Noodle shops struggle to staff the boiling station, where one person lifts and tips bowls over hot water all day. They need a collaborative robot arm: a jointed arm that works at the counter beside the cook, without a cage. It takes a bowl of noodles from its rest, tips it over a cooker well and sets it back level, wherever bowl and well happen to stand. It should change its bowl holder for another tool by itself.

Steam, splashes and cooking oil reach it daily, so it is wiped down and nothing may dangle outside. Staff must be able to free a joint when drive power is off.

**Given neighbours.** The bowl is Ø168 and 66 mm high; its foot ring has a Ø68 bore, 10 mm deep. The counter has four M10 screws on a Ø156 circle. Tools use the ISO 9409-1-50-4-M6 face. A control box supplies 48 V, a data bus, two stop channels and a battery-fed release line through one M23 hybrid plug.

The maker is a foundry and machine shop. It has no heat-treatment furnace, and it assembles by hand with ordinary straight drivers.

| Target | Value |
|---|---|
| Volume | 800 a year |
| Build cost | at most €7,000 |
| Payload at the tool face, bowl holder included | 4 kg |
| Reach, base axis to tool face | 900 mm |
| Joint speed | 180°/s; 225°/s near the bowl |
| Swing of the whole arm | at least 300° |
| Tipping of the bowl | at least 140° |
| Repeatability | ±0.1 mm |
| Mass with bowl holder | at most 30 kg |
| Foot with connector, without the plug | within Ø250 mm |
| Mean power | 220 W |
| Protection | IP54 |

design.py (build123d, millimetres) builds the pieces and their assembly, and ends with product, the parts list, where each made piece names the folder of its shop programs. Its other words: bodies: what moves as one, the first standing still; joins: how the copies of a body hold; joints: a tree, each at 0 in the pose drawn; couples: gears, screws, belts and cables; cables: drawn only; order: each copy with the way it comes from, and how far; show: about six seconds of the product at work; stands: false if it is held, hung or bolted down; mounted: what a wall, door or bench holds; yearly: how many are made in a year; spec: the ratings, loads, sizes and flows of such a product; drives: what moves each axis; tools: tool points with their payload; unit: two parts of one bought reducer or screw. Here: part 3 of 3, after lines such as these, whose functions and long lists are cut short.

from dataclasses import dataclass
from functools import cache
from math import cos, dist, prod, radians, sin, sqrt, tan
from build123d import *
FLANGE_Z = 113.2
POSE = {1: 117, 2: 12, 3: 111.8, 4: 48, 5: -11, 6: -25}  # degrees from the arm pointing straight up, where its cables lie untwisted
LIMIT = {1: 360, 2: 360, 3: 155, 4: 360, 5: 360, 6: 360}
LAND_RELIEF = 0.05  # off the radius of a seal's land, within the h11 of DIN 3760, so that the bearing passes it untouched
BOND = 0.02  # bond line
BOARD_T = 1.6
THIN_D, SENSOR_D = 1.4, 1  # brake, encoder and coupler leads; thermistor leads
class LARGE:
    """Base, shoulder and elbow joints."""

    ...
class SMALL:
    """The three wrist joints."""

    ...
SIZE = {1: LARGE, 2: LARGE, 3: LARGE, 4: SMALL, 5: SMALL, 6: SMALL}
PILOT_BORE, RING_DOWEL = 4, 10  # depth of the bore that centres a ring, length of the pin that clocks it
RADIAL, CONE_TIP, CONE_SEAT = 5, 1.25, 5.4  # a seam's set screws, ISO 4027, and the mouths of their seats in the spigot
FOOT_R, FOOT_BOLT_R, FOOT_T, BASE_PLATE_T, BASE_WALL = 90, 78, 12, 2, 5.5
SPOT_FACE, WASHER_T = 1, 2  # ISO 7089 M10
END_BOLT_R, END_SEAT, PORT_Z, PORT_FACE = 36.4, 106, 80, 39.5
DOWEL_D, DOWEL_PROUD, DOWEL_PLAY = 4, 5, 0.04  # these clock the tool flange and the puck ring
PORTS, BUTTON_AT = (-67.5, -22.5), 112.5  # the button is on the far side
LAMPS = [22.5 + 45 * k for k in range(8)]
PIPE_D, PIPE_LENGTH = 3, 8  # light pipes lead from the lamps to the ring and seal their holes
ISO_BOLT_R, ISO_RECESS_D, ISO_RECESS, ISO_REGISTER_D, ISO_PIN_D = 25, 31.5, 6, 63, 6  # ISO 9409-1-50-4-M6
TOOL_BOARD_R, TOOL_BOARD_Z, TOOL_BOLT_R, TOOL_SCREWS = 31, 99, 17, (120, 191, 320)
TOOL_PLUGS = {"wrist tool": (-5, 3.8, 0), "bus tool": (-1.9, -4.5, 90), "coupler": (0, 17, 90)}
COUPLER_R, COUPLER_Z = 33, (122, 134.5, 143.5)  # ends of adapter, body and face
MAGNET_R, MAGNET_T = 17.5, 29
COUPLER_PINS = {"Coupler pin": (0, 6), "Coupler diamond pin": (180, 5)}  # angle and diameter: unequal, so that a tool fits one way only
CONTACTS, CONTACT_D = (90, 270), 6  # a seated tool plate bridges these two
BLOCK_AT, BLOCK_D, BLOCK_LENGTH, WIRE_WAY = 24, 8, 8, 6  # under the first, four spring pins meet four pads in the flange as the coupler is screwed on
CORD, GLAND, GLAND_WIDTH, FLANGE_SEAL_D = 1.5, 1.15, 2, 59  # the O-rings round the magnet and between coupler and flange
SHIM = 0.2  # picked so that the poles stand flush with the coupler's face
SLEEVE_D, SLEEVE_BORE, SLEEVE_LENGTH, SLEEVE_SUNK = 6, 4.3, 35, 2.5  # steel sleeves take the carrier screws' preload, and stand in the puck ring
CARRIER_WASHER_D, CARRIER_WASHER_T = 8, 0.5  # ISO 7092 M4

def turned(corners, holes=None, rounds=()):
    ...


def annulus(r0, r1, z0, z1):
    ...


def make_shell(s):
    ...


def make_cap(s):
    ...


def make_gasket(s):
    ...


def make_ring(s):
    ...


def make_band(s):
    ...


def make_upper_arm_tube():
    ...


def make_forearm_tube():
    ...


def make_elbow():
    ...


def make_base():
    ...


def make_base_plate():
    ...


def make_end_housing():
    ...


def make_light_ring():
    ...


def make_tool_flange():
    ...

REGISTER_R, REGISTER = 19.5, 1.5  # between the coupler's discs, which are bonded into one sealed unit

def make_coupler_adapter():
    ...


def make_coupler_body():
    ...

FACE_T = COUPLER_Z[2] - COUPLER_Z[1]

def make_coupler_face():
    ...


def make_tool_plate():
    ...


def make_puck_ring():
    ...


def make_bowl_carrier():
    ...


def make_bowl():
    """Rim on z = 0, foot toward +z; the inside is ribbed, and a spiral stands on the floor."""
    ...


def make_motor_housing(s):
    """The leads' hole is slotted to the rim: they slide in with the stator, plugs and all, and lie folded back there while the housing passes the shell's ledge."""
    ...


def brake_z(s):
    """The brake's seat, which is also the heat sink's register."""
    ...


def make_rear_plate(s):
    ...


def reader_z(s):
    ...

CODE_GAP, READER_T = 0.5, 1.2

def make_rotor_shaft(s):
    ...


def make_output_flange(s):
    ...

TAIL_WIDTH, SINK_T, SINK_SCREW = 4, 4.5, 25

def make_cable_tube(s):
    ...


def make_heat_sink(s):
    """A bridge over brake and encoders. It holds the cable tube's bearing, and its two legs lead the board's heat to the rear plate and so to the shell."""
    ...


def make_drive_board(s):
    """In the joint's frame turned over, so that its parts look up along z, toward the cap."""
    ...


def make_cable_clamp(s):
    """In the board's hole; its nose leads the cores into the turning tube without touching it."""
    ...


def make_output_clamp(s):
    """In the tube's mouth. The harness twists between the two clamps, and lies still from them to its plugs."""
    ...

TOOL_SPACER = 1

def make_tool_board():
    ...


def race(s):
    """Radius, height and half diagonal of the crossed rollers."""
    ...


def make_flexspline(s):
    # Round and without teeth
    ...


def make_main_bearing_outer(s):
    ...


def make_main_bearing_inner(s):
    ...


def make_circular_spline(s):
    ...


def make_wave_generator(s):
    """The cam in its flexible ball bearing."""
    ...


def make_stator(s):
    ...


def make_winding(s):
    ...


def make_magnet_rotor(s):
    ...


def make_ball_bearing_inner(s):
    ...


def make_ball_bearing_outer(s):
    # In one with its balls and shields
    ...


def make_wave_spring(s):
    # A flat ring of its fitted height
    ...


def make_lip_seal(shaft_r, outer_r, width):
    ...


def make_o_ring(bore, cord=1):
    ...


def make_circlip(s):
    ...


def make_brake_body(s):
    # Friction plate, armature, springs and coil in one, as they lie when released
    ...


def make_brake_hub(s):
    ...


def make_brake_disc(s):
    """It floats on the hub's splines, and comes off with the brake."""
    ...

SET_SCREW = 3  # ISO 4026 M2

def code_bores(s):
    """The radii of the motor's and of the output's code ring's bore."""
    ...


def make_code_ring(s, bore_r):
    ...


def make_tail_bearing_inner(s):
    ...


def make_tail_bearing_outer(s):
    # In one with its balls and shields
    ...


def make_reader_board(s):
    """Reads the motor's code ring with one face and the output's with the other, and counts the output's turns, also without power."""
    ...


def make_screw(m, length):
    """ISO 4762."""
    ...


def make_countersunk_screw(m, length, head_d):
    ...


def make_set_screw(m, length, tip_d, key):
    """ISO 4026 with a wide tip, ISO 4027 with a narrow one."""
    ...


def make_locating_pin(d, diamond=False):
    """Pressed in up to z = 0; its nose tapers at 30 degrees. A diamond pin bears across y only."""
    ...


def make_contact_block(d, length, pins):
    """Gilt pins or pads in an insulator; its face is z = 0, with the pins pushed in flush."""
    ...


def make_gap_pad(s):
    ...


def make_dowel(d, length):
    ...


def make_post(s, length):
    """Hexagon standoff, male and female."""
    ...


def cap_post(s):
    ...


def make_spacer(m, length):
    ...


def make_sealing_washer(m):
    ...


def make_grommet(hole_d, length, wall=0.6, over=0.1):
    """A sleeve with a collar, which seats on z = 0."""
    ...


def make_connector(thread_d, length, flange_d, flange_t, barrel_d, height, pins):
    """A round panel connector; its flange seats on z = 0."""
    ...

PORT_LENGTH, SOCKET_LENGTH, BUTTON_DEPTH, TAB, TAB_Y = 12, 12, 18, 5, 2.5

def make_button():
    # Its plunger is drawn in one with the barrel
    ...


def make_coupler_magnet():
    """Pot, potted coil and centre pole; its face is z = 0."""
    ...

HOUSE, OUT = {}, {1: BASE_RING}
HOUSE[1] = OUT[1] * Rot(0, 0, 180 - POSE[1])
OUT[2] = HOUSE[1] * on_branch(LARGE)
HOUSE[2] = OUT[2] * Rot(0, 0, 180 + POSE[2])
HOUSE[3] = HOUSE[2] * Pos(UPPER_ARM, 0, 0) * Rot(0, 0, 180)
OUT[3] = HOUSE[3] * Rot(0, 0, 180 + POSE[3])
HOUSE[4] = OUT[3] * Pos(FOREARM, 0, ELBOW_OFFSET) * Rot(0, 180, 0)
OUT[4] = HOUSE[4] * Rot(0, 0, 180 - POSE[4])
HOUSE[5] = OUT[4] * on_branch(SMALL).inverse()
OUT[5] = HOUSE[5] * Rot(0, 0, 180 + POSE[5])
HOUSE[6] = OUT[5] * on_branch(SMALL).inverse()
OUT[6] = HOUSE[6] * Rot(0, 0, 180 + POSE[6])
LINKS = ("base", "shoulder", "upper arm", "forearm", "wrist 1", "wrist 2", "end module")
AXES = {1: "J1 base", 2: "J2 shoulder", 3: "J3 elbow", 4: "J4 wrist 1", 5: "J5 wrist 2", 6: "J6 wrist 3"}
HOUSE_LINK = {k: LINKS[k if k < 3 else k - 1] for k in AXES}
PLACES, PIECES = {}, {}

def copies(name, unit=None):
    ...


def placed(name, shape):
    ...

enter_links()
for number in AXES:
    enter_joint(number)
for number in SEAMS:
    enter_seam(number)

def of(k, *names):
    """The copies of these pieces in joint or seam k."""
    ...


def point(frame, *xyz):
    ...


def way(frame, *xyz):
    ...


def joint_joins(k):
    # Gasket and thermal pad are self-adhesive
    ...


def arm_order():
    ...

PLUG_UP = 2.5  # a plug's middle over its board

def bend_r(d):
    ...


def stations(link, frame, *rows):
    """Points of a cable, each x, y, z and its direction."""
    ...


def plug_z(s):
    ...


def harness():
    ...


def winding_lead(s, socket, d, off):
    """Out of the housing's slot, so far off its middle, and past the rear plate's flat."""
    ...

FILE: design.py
def side_lead(s, side, r, z0):
    """From the rim of the brake or the reader round the heat sink's leg."""
    x, edge, turn, z = -s.leg / 2 - 3, s.plugs["encoder"][1], bend_r(THIN_D), plug_z(s)
    y = side * (edge + turn)
    return [(x, side * sqrt(r ** 2 - x ** 2), z0, 0, side, 0), (x, side * edge, z0, 0, side, 0), (x + turn, y, z0, 1, 0, 0), (-turn, y, z0, 1, 0, 0),
            (0, y, z0 - turn, 0, 0, -1), (0, y, z + turn, 0, 0, -1), (0, side * edge, z, 0, -side, 0)]


def joint_leads(k):
    s = SIZE[k]
    leads = [(s.lead_d, "orange", winding_lead(s, "motor", s.lead_d, SENSOR_D / 2)), (SENSOR_D, "white", winding_lead(s, "thermistor", SENSOR_D, -s.lead_d / 2)),
             (THIN_D, "grey", side_lead(s, -1, s.brake_r, brake_z(s) - s.brake_t + 3)), (THIN_D, "grey", side_lead(s, 1, s.code_r + 5, reader_z(s) - READER_T / 2))]
    return [{"d": d, "finish": f"{colour} rubber", "through": stations(HOUSE_LINK[k], HOUSE[k], *rows)} for d, colour, rows in leads]


TOOL_PLUG_Z, PORT_PLUG_R = TOOL_BOARD_Z - TOOL_SPACER - BOARD_T - PLUG_UP, 22.5
PORT_PLUGS, BUTTON_PLUG = [a - LAMPS[0] for a in PORTS], BUTTON_AT + LAMPS[0]  # between the lamps


def tool_leads():
    at = lambda angle, *rows: stations("end module", OUT[6] * Rot(0, 0, angle), *rows)
    tail, tab, turn = PORT_FACE - PORT_LENGTH, PORT_FACE - BUTTON_DEPTH - TAB, (TOOL_PLUG_Z - PORT_Z) / 2
    u_turn = lambda a, b, r, y: (at(a, (r, y, PORT_Z, -1, 0, 0)) + at((a + b) / 2, (r - turn, 0.6 * y, PORT_Z + turn, 0, (b - a) / 50, 1))
                                 + at(b, (r, 0.2 * y, TOOL_PLUG_Z, 1, 0, 0)))
    sockets = [at(a, (tail, 0, PORT_Z, -1, 0, 0)) + u_turn(a, b, PORT_PLUG_R, 0) for a, b in zip(PORTS, PORT_PLUGS)]
    button = [u_turn(BUTTON_AT, BUTTON_PLUG, tab, y) + at(BUTTON_PLUG, (PORT_PLUG_R, 0.2 * y, TOOL_PLUG_Z, 1, 0, 0)) for y in (-TAB_Y, TAB_Y)]
    pads = at(CONTACTS[0], (BLOCK_AT, 0, FLANGE_Z - BLOCK_LENGTH, 0, 0, -1), (BLOCK_AT, 0, TOOL_PLUG_Z + 5, 0, 0, -1),
              (BLOCK_AT - 5, 0, TOOL_PLUG_Z, -1, 0, 0), (TOOL_PLUGS["coupler"][1], 0, TOOL_PLUG_Z, -1, 0, 0))
    # In the coupler: the coil's pair, and a wire to each contact
    (near, far), z, way_r = CONTACTS, COUPLER_Z[0] + REGISTER + WIRE_WAY / 2, (MAGNET_R + REGISTER_R) / 2
    block = lambda x, y: at(near, (BLOCK_AT + x, y, FLANGE_Z + BLOCK_LENGTH, 0, 0, 1))
    contact = lambda angle: at(angle, (ISO_BOLT_R, 0, COUPLER_Z[1], 0, 0, 1))
    coil = block(-1.4, -1.4) + at(near, (MAGNET_R, -1.4, z, -1, 0, 0))
    round_magnet = [station for angle in range(near + 15, far, 30) for station in at(angle, (way_r, 0, z, 0, 1, 0))]
    wires = [block(1.4, -1.4) + contact(near),
             block(1.4, 1.4) + at(near, (way_r + 3.5, 1, z, -1, 0, 0)) + round_magnet + at(far, (way_r + 3.5, -1, z, 1, 0, 0), (ISO_BOLT_R, -1, z + 3, 0, 0, 1)) + contact(far)]
    return [{"d": d, "finish": "grey rubber", "through": lead} for d, leads in ((2, sockets), (0.8, button + wires), (THIN_D, [pads, coil])) for lead in leads]


if __name__ == "__main__":
    assembly = Compound(children=[
        *placed("Base", make_base()),  # Base
        *placed("Base plate", make_base_plate()),  # Base plate
        *placed("Base plate screw", make_countersunk_screw(3, 8, 6.72)),  # Base plate screw
        *placed("Foot washer", turned(annulus(5.25, 10, 0, WASHER_T))),  # Foot washer
        *placed("Foot screw", make_screw(10, FOOT_T - SPOT_FACE + WASHER_T)),  # Foot screw
        *placed("Base connector", make_connector(20, SOCKET_LENGTH, 26, 4, 23, 22, 8)),  # Base connector
        *placed("Upper arm tube", make_upper_arm_tube()),  # Upper arm tube
        *placed("Elbow", make_elbow()),  # Elbow
        *placed("Forearm tube", make_forearm_tube()),  # Forearm tube
        *placed("Large shell", make_shell(LARGE)),  # Large shell
        *placed("Large cap", make_cap(LARGE)),  # Large cap
        *placed("Large cap gasket", make_gasket(LARGE)),  # Large cap gasket
        *placed("Large cap post", make_post(LARGE, cap_post(LARGE))),  # Large cap post
        *placed("Large sealing washer", make_sealing_washer(LARGE.small_bolt)),  # Large sealing washer
        *placed("Large cap screw", make_screw(LARGE.small_bolt, 8)),  # Large cap screw
        *placed("Large motor housing", make_motor_housing(LARGE)),  # Large motor housing
        *placed("Large rear plate", make_rear_plate(LARGE)),  # Large rear plate
        *placed("Large rear plate screw", make_screw(LARGE.small_bolt, LARGE.plate_screw)),  # Large rear plate screw
        *placed("Large motor stator", make_stator(LARGE)),  # Large motor stator
        *placed("Large motor winding", make_winding(LARGE)),  # Large motor winding
        *placed("Large motor rotor", make_magnet_rotor(LARGE)),  # Large motor rotor
        *placed("Large rotor shaft", make_rotor_shaft(LARGE)),  # Large rotor shaft
        *placed("Large ball bearing outer ring", make_ball_bearing_outer(LARGE)),  # Large ball bearing outer ring
        *placed("Large ball bearing inner ring", make_ball_bearing_inner(LARGE)),  # Large ball bearing inner ring
        *placed("Large wave spring", make_wave_spring(LARGE)),  # Large wave spring
        *placed("Large inner lip seal", make_lip_seal(LARGE.journal_r - LAND_RELIEF, *LARGE.inner_seal)),  # Large inner lip seal
        *placed("Large outer lip seal", make_lip_seal(LARGE.journal_r - 1, *LARGE.outer_seal)),  # Large outer lip seal
        *placed("Large flexspline", make_flexspline(LARGE)),  # Large flexspline
        *placed("Large crossed roller outer ring", make_main_bearing_outer(LARGE)),  # Large crossed roller outer ring
        *placed("Large crossed roller inner ring", make_main_bearing_inner(LARGE)),  # Large crossed roller inner ring
        *placed("Large circular spline", make_circular_spline(LARGE)),  # Large circular spline
        *placed("Large wave generator", make_wave_generator(LARGE)),  # Large wave generator
        *placed("Large circlip", make_circlip(LARGE)),  # Large circlip
        *placed("Large brim O-ring", make_o_ring(LARGE.o_rings[1])),  # Large brim O-ring
        *placed("Large output O-ring", make_o_ring(LARGE.o_rings[0])),  # Large output O-ring
        *placed("Large reducer screw", make_screw(LARGE.bolt, LARGE.reducer_screw)),  # Large reducer screw
        *placed("Large output flange", make_output_flange(LARGE)),  # Large output flange
        *placed("Large output screw", make_screw(LARGE.bolt, LARGE.output_screw)),  # Large output screw
        *placed("Large cable tube", make_cable_tube(LARGE)),  # Large cable tube
        *placed("Large output clamp", make_output_clamp(LARGE)),  # Large output clamp
        *placed("Large cable clamp", make_cable_clamp(LARGE)),  # Large cable clamp
        *placed("Large lead grommet", make_grommet(LARGE.lead_hole_d, 6)),  # Large lead grommet

        *placed("Large brake body", make_brake_body(LARGE)),  # Large brake body
        *placed("Large brake disc", make_brake_disc(LARGE)),  # Large brake disc
        *placed("Large brake hub", make_brake_hub(LARGE)),  # Large brake hub
        *placed("Large brake screw", make_screw(LARGE.small_bolt, LARGE.brake_t + 4)),  # Large brake screw
        *placed("Large encoder reader", make_reader_board(LARGE)),  # Large encoder reader
        *placed("Large motor encoder ring", make_code_ring(LARGE, code_bores(LARGE)[0])),  # Large motor encoder ring
        *placed("Large output encoder ring", make_code_ring(LARGE, code_bores(LARGE)[1])),  # Large output encoder ring
        *placed("Large board post", make_post(LARGE, LARGE.post)),  # Large board post
        *placed("Large reader screw", make_screw(LARGE.small_bolt, 6)),  # Large reader screw
        *placed("Large heat sink", make_heat_sink(LARGE)),  # Large heat sink
        *placed("Large heat sink screw", make_screw(LARGE.small_bolt, SINK_SCREW)),  # Large heat sink screw
        *placed("Large tail bearing outer ring", make_tail_bearing_outer(LARGE)),  # Large tail bearing outer ring
        *placed("Large tail bearing inner ring", make_tail_bearing_inner(LARGE)),  # Large tail bearing inner ring
        *placed("Large thermal pad", make_gap_pad(LARGE)),  # Large thermal pad
        *placed("Large board spacer", make_spacer(LARGE.small_bolt, LARGE.spacer)),  # Large board spacer
        *placed("Large drive board", make_drive_board(LARGE)),  # Large drive board
        *placed("Large board screw", make_screw(LARGE.small_bolt, LARGE.board_screw)),  # Large board screw
        *placed("Large joint ring", make_ring(LARGE)),  # Large joint ring
        *placed("Large tube ring", make_ring(LARGE)),  # Large tube ring
        *placed("Large band", make_band(LARGE)),  # Large band
        *placed("Large ring screw", make_screw(LARGE.bolt, LARGE.ring_screw)),  # Large ring screw
        *placed("Large radial screw", make_set_screw(RADIAL, LARGE.radial_screw, CONE_TIP, 2.5)),  # Large radial screw
        *placed("Large ring dowel", make_dowel(LARGE.bolt, RING_DOWEL)),  # Large ring dowel
        *placed("Small shell", make_shell(SMALL)),  # Small shell
        *placed("Small cap", make_cap(SMALL)),  # Small cap
        *placed("Small cap gasket", make_gasket(SMALL)),  # Small cap gasket
        *placed("Small cap post", make_post(SMALL, cap_post(SMALL))),  # Small cap post
        *placed("Small sealing washer", make_sealing_washer(SMALL.small_bolt)),  # Small sealing washer
        *placed("Small cap screw", make_screw(SMALL.small_bolt, 8)),  # Small cap screw
        *placed("Small motor housing", make_motor_housing(SMALL)),  # Small motor housing
        *placed("Small rear plate", make_rear_plate(SMALL)),  # Small rear plate
        *placed("Small rear plate screw", make_screw(SMALL.small_bolt, SMALL.plate_screw)),  # Small rear plate screw
        *placed("Small motor stator", make_stator(SMALL)),  # Small motor stator
        *placed("Small motor winding", make_winding(SMALL)),  # Small motor winding
        *placed("Small motor rotor", make_magnet_rotor(SMALL)),  # Small motor rotor
        *placed("Small rotor shaft", make_rotor_shaft(SMALL)),  # Small rotor shaft
        *placed("Small ball bearing outer ring", make_ball_bearing_outer(SMALL)),  # Small ball bearing outer ring
        *placed("Small ball bearing inner ring", make_ball_bearing_inner(SMALL)),  # Small ball bearing inner ring
        *placed("Small wave spring", make_wave_spring(SMALL)),  # Small wave spring
        *placed("Small inner lip seal", make_lip_seal(SMALL.journal_r - LAND_RELIEF, *SMALL.inner_seal)),  # Small inner lip seal
        *placed("Small outer lip seal", make_lip_seal(SMALL.journal_r - 1, *SMALL.outer_seal)),  # Small outer lip seal
        *placed("Small flexspline", make_flexspline(SMALL)),  # Small flexspline
        *placed("Small crossed roller outer ring", make_main_bearing_outer(SMALL)),  # Small crossed roller outer ring
        *placed("Small crossed roller inner ring", make_main_bearing_inner(SMALL)),  # Small crossed roller inner ring
        *placed("Small circular spline", make_circular_spline(SMALL)),  # Small circular spline
        *placed("Small wave generator", make_wave_generator(SMALL)),  # Small wave generator
        *placed("Small circlip", make_circlip(SMALL)),  # Small circlip
        *placed("Small brim O-ring", make_o_ring(SMALL.o_rings[1])),  # Small brim O-ring
        *placed("Small output O-ring", make_o_ring(SMALL.o_rings[0])),  # Small output O-ring
        *placed("Small reducer screw", make_screw(SMALL.bolt, SMALL.reducer_screw)),  # Small reducer screw
        *placed("Small output flange", make_output_flange(SMALL)),  # Small output flange
        *placed("Small output screw", make_screw(SMALL.bolt, SMALL.output_screw)),  # Small output screw
        *placed("Small cable tube", make_cable_tube(SMALL)),  # Small cable tube
        *placed("Small output clamp", make_output_clamp(SMALL)),  # Small output clamp
        *placed("Small cable clamp", make_cable_clamp(SMALL)),  # Small cable clamp
        *placed("Small lead grommet", make_grommet(SMALL.lead_hole_d, 6)),  # Small lead grommet
        *placed("Small brake body", make_brake_body(SMALL)),  # Small brake body
        *placed("Small brake disc", make_brake_disc(SMALL)),  # Small brake disc
        *placed("Small brake hub", make_brake_hub(SMALL)),  # Small brake hub
        *placed("Small brake screw", make_screw(SMALL.small_bolt, SMALL.brake_t + 4)),  # Small brake screw
        *placed("Small encoder reader", make_reader_board(SMALL)),  # Small encoder reader
        *placed("Small motor encoder ring", make_code_ring(SMALL, code_bores(SMALL)[0])),  # Small motor encoder ring
        *placed("Small output encoder ring", make_code_ring(SMALL, code_bores(SMALL)[1])),  # Small output encoder ring
        *placed("Small board post", make_post(SMALL, SMALL.post)),  # Small board post
        *placed("Small reader screw", make_screw(SMALL.small_bolt, 6)),  # Small reader screw
        *placed("Small heat sink", make_heat_sink(SMALL)),  # Small heat sink
        *placed("Small heat sink screw", make_screw(SMALL.small_bolt, SINK_SCREW)),  # Small heat sink screw
        *placed("Small tail bearing outer ring", make_tail_bearing_outer(SMALL)),  # Small tail bearing outer ring
        *placed("Small tail bearing inner ring", make_tail_bearing_inner(SMALL)),  # Small tail bearing inner ring
        *placed("Small thermal pad", make_gap_pad(SMALL)),  # Small thermal pad
        *placed("Small board spacer", make_spacer(SMALL.small_bolt, SMALL.spacer)),  # Small board spacer
        *placed("Small drive board", make_drive_board(SMALL)),  # Small drive board
        *placed("Small board screw", make_screw(SMALL.small_bolt, SMALL.board_screw)),  # Small board screw
        *placed("Small joint ring", make_ring(SMALL)),  # Small joint ring
        *placed("Small tube ring", make_ring(SMALL)),  # Small tube ring
        *placed("Small band", make_band(SMALL)),  # Small band
        *placed("Small ring screw", make_screw(SMALL.bolt, SMALL.ring_screw)),  # Small ring screw
        *placed("Small radial screw", make_set_screw(RADIAL, SMALL.radial_screw, CONE_TIP, 2.5)),  # Small radial screw
        *placed("Small ring dowel", make_dowel(SMALL.bolt, RING_DOWEL)),  # Small ring dowel
        *placed("Encoder set screw", make_set_screw(2, SET_SCREW, 1.5, 0.9)),  # Encoder set screw
        *placed("End housing", make_end_housing()),  # End housing
        *placed("Tool socket", make_connector(10, PORT_LENGTH, 13, 3, 10, 3, 4)),  # Tool socket
        *placed("Guide button", make_button()),  # Guide button
        *placed("Light pipe", make_dowel(PIPE_D - 2 * BOND, PIPE_LENGTH)),  # Light pipe
        *placed("Light ring", make_light_ring()),  # Light ring
        *placed("End housing dowel", make_dowel(DOWEL_D, 10)),  # End housing dowel
        *placed("Tool flange", make_tool_flange()),  # Tool flange
        *placed("Tool flange screw", make_screw(3, 12)),  # Tool flange screw
        *placed("Flange pad block", make_contact_block(BLOCK_D, BLOCK_LENGTH, 4)),  # Flange pad block
        *placed("Tool board spacer", make_spacer(2.5, TOOL_SPACER)),  # Tool board spacer
        *placed("Tool board", make_tool_board()),  # Tool board
        *placed("Tool board screw", make_screw(2.5, 8)),  # Tool board screw
        *placed("Flange dowel", make_dowel(ISO_PIN_D, 12)),  # Flange dowel
        *placed("Flange O-ring", make_o_ring(FLANGE_SEAL_D, CORD)),  # Flange O-ring
        *placed("Coupler adapter", make_coupler_adapter()),  # Coupler adapter
        *placed("Coupler body", make_coupler_body()),  # Coupler body
        *placed("Coupler face", make_coupler_face()),  # Coupler face
        *placed("Coupler screw", make_screw(6, 30)),  # Coupler screw
        *placed("Coupler pin", make_locating_pin(COUPLER_PINS["Coupler pin"][1])),  # Coupler pin
        *placed("Coupler diamond pin", make_locating_pin(COUPLER_PINS["Coupler diamond pin"][1], True)),  # Coupler diamond pin
        *placed("Coupler contact block", make_contact_block(BLOCK_D, BLOCK_LENGTH, 4)),  # Coupler contact block
        *placed("Coupler contact", make_contact_block(CONTACT_D, FACE_T, 1)),  # Coupler contact
        *placed("Coupler magnet", make_coupler_magnet()),  # Coupler magnet
        *placed("Magnet O-ring", make_o_ring(2 * MAGNET_R, CORD)),  # Magnet O-ring
        *placed("Magnet shim", turned(annulus(5, 8, 0, SHIM))),  # Magnet shim
        *placed("Magnet screw", make_screw(4, 8)),  # Magnet screw
        *placed("Tool plate", make_tool_plate()),  # Tool plate
        *placed("Puck dowel", make_dowel(DOWEL_D, 12)),  # Puck dowel
        *placed("Puck ring", make_puck_ring()),  # Puck ring
        *placed("Bowl carrier", make_bowl_carrier()),  # Bowl carrier
        *placed("Carrier sleeve", turned(annulus(SLEEVE_BORE / 2, SLEEVE_D / 2, -SLEEVE_LENGTH, 0))),  # Carrier sleeve
        *placed("Carrier washer", turned(annulus(SLEEVE_BORE / 2, CARRIER_WASHER_D / 2, 0, CARRIER_WASHER_T))),  # Carrier washer
        *placed("Carrier screw", make_screw(4, 55)),  # Carrier screw
        *placed("Bowl", make_bowl()),  # Bowl
    ])

product = {
    "name": "Six-axis collaborative robot arm with bowl carrier, for a noodle kitchen",
    "yearly": 800,
    "pieces": PIECES,
    "bodies": {body: [copy for name in PLACES for copy, (_, link, _) in zip(copies(name), PLACES[name]) if link == body]
               for body in (*LINKS, *(f"rotor {k}" for k in AXES))},
    # Screws in metal and the coupler's pins go in with locking compound, the caps' screws dry. The faces of rings, base plate and
    # tool flange, and the bands' heels, are bedded in flange sealant. Neither compound is listed as a join
    "joins": [*[join for k in AXES for join in joint_joins(k)],
              *[[pin, "Coupler face-1", "press"] for name in COUPLER_PINS for pin in copies(name)], ["Flange dowel-1", "Tool flange-1", "press"],
              ["End housing dowel-1", "End housing-1", "press"], ["Puck dowel-1", "Tool plate-1", "press"], *[[sleeve, "Bowl carrier-1", "press"] for sleeve in copies("Carrier sleeve")],
              *[[*of(n, "ring dowel"), seat, "press"] for n, seat in enumerate(("Base-1", "Large shell-1", "Elbow-1", "Small shell-2", "Small shell-3", "End housing-1",
                                                                                "Large shell-2", "Large shell-3", "Elbow-1", "Small shell-1"), 1)],
              *[[pipe, "End housing-1", "glue"] for pipe in copies("Light pipe")],
              *[[contact, "Coupler face-1", "glue"] for contact in copies("Coupler contact")],
              ["Flange pad block-1", "Tool flange-1", "glue"], ["Coupler contact block-1", "Coupler adapter-1", "glue"],
              ["Coupler body-1", "Coupler adapter-1", "glue"], ["Coupler face-1", "Coupler body-1", "glue"],
              ["Tool plate-1", "Coupler magnet-1", "magnet"], ["Bowl-1", "Bowl carrier-1", "rests"]],
    "joints": [*[{"name": AXES[k], "type": "hinge", "on": LINKS[k - 1], "moves": LINKS[k], "at": point(HOUSE[k], 0, 0, race(SIZE[k])[1]),
                  "axis": way(HOUSE[k], 0, 0, -1 if k in (1, 4) else 1), "range": [round(end * LIMIT[k] - POSE[k], 1) for end in (-1, 1)]} for k in AXES],
               *[{"name": f"J{k} rotor", "type": "hinge", "on": HOUSE_LINK[k], "moves": f"rotor {k}", "at": point(HOUSE[k], 0, 0, 0),
                  "axis": way(HOUSE[k], 0, 0, -1 if k in (2, 4) else 1)} for k in AXES]],
    "couples": [{"follows": f"J{k} rotor", "drive": AXES[k], "ratio": SIZE[k].ratio, "between": of(k, "wave generator", "flexspline" if k < 3 else "circular spline"), "unit": True} for k in AXES],
    "drives": [{"joint": AXES[k], "by": of(k, "motor stator", "motor rotor"), "rated": SIZE[k].rated, "peak": SIZE[k].peak, "speed": SIZE[k].speed, "brake": True} for k in AXES],
    # The 4 kg rating includes coupler, carrier and bowl; here it is carried on top of their 1 kg
    "tools": [{"on": "Tool flange-1", "at": point(OUT[6], 0, 0, FLANGE_Z), "payload_kg": 4}],
    # Rails: 48 V, 5 A mean, limited by the control box to 27 A (1.3 kW) for seconds, through the base connector and the red and black cores from board to board.
    # To the elbow they are 2.5 mm2 on XT30 plugs, and each large drive (10 A at rated torque and speed, 15 A at peak) taps them through its own 15 A fuse.
    # Beyond it each pole is two cores of 0.5 mm2 on two contacts of 6.5 A, for three wrists of 3.5 A and the tool; they leave the elbow's board behind a 12 A fuse.
    # Each wrist board has another at its inlet, the tool board one of 1 A. Each drive board makes 12 V for its gate drivers and 3.3 V, 0.2 A for its controller and
    # encoders; the tool board makes 24 V, 0.6 A and 3.3 V. Main fuse and braking resistor are in the control box, and the connector's shell earths the base.
    # The blue pair is the bus; the yellow cable has the two channels of the control box's stop button and the release line. On each drive, channel A cuts the gate drivers'
    # supply and channel B their pulses; each has a switch of its own in every brake coil and in the coupler's release coil, and the controllers read both back.
    # Release line: 48 V, 0.2 A from a battery in the control box, through its key switch. It feeds the brake coils only. With the stop pressed or the supply off,
    # a joint's brake then opens for as long as the key's magnet is held to its cap, over a reed switch on the board, and the joint can be pushed by hand.
    # In each joint: the motor hangs on the board's bridge (orange, three phases), its thermistor on an input (white), the 48 V brake on its switches
    # and the encoder reader on its SPI port (grey). Both tool sockets, the guide button, and through the flange's pads the coupler's release coil
    # and tool contacts hang on the tool board (grey).
    # The cores are fine-stranded and have no common jacket. They are gripped at both ends of each cable tube and twist only between, where they have 8 mm of slack.
    # Each is drawn without its plugs and its slack
    "cables": [*harness(), *[lead for k in AXES for lead in joint_leads(k)], *tool_leads()],
    "order": arm_order(),
    "show": [{"move": dict(zip(AXES.values(), angles)), "seconds": seconds} for angles, seconds in (
        ((0, -8, -4, 20, 11, -60), 1), ((-45, 22, -18, 4, 45, -60), 1.5), ((-10, -12, -40, 60, 20, -60), 1.2),
        ((35, 24, -46, 30, -30, -60), 1.2), ((35, 24, -46, 30, -30, 101), 1.2), ((0, 0, 0, 0, 0, 0), 1.2))],
    "stands": False,
    "mounted": ["Base plate-1", *copies("Foot screw")],
    "spec": {"grams": 23300, "volts": 48, "watts": 220, "ip": 54, "mates": [["Tool flange-1", "PCD 50"], ["Base-1", "PCD 156"]]},
}
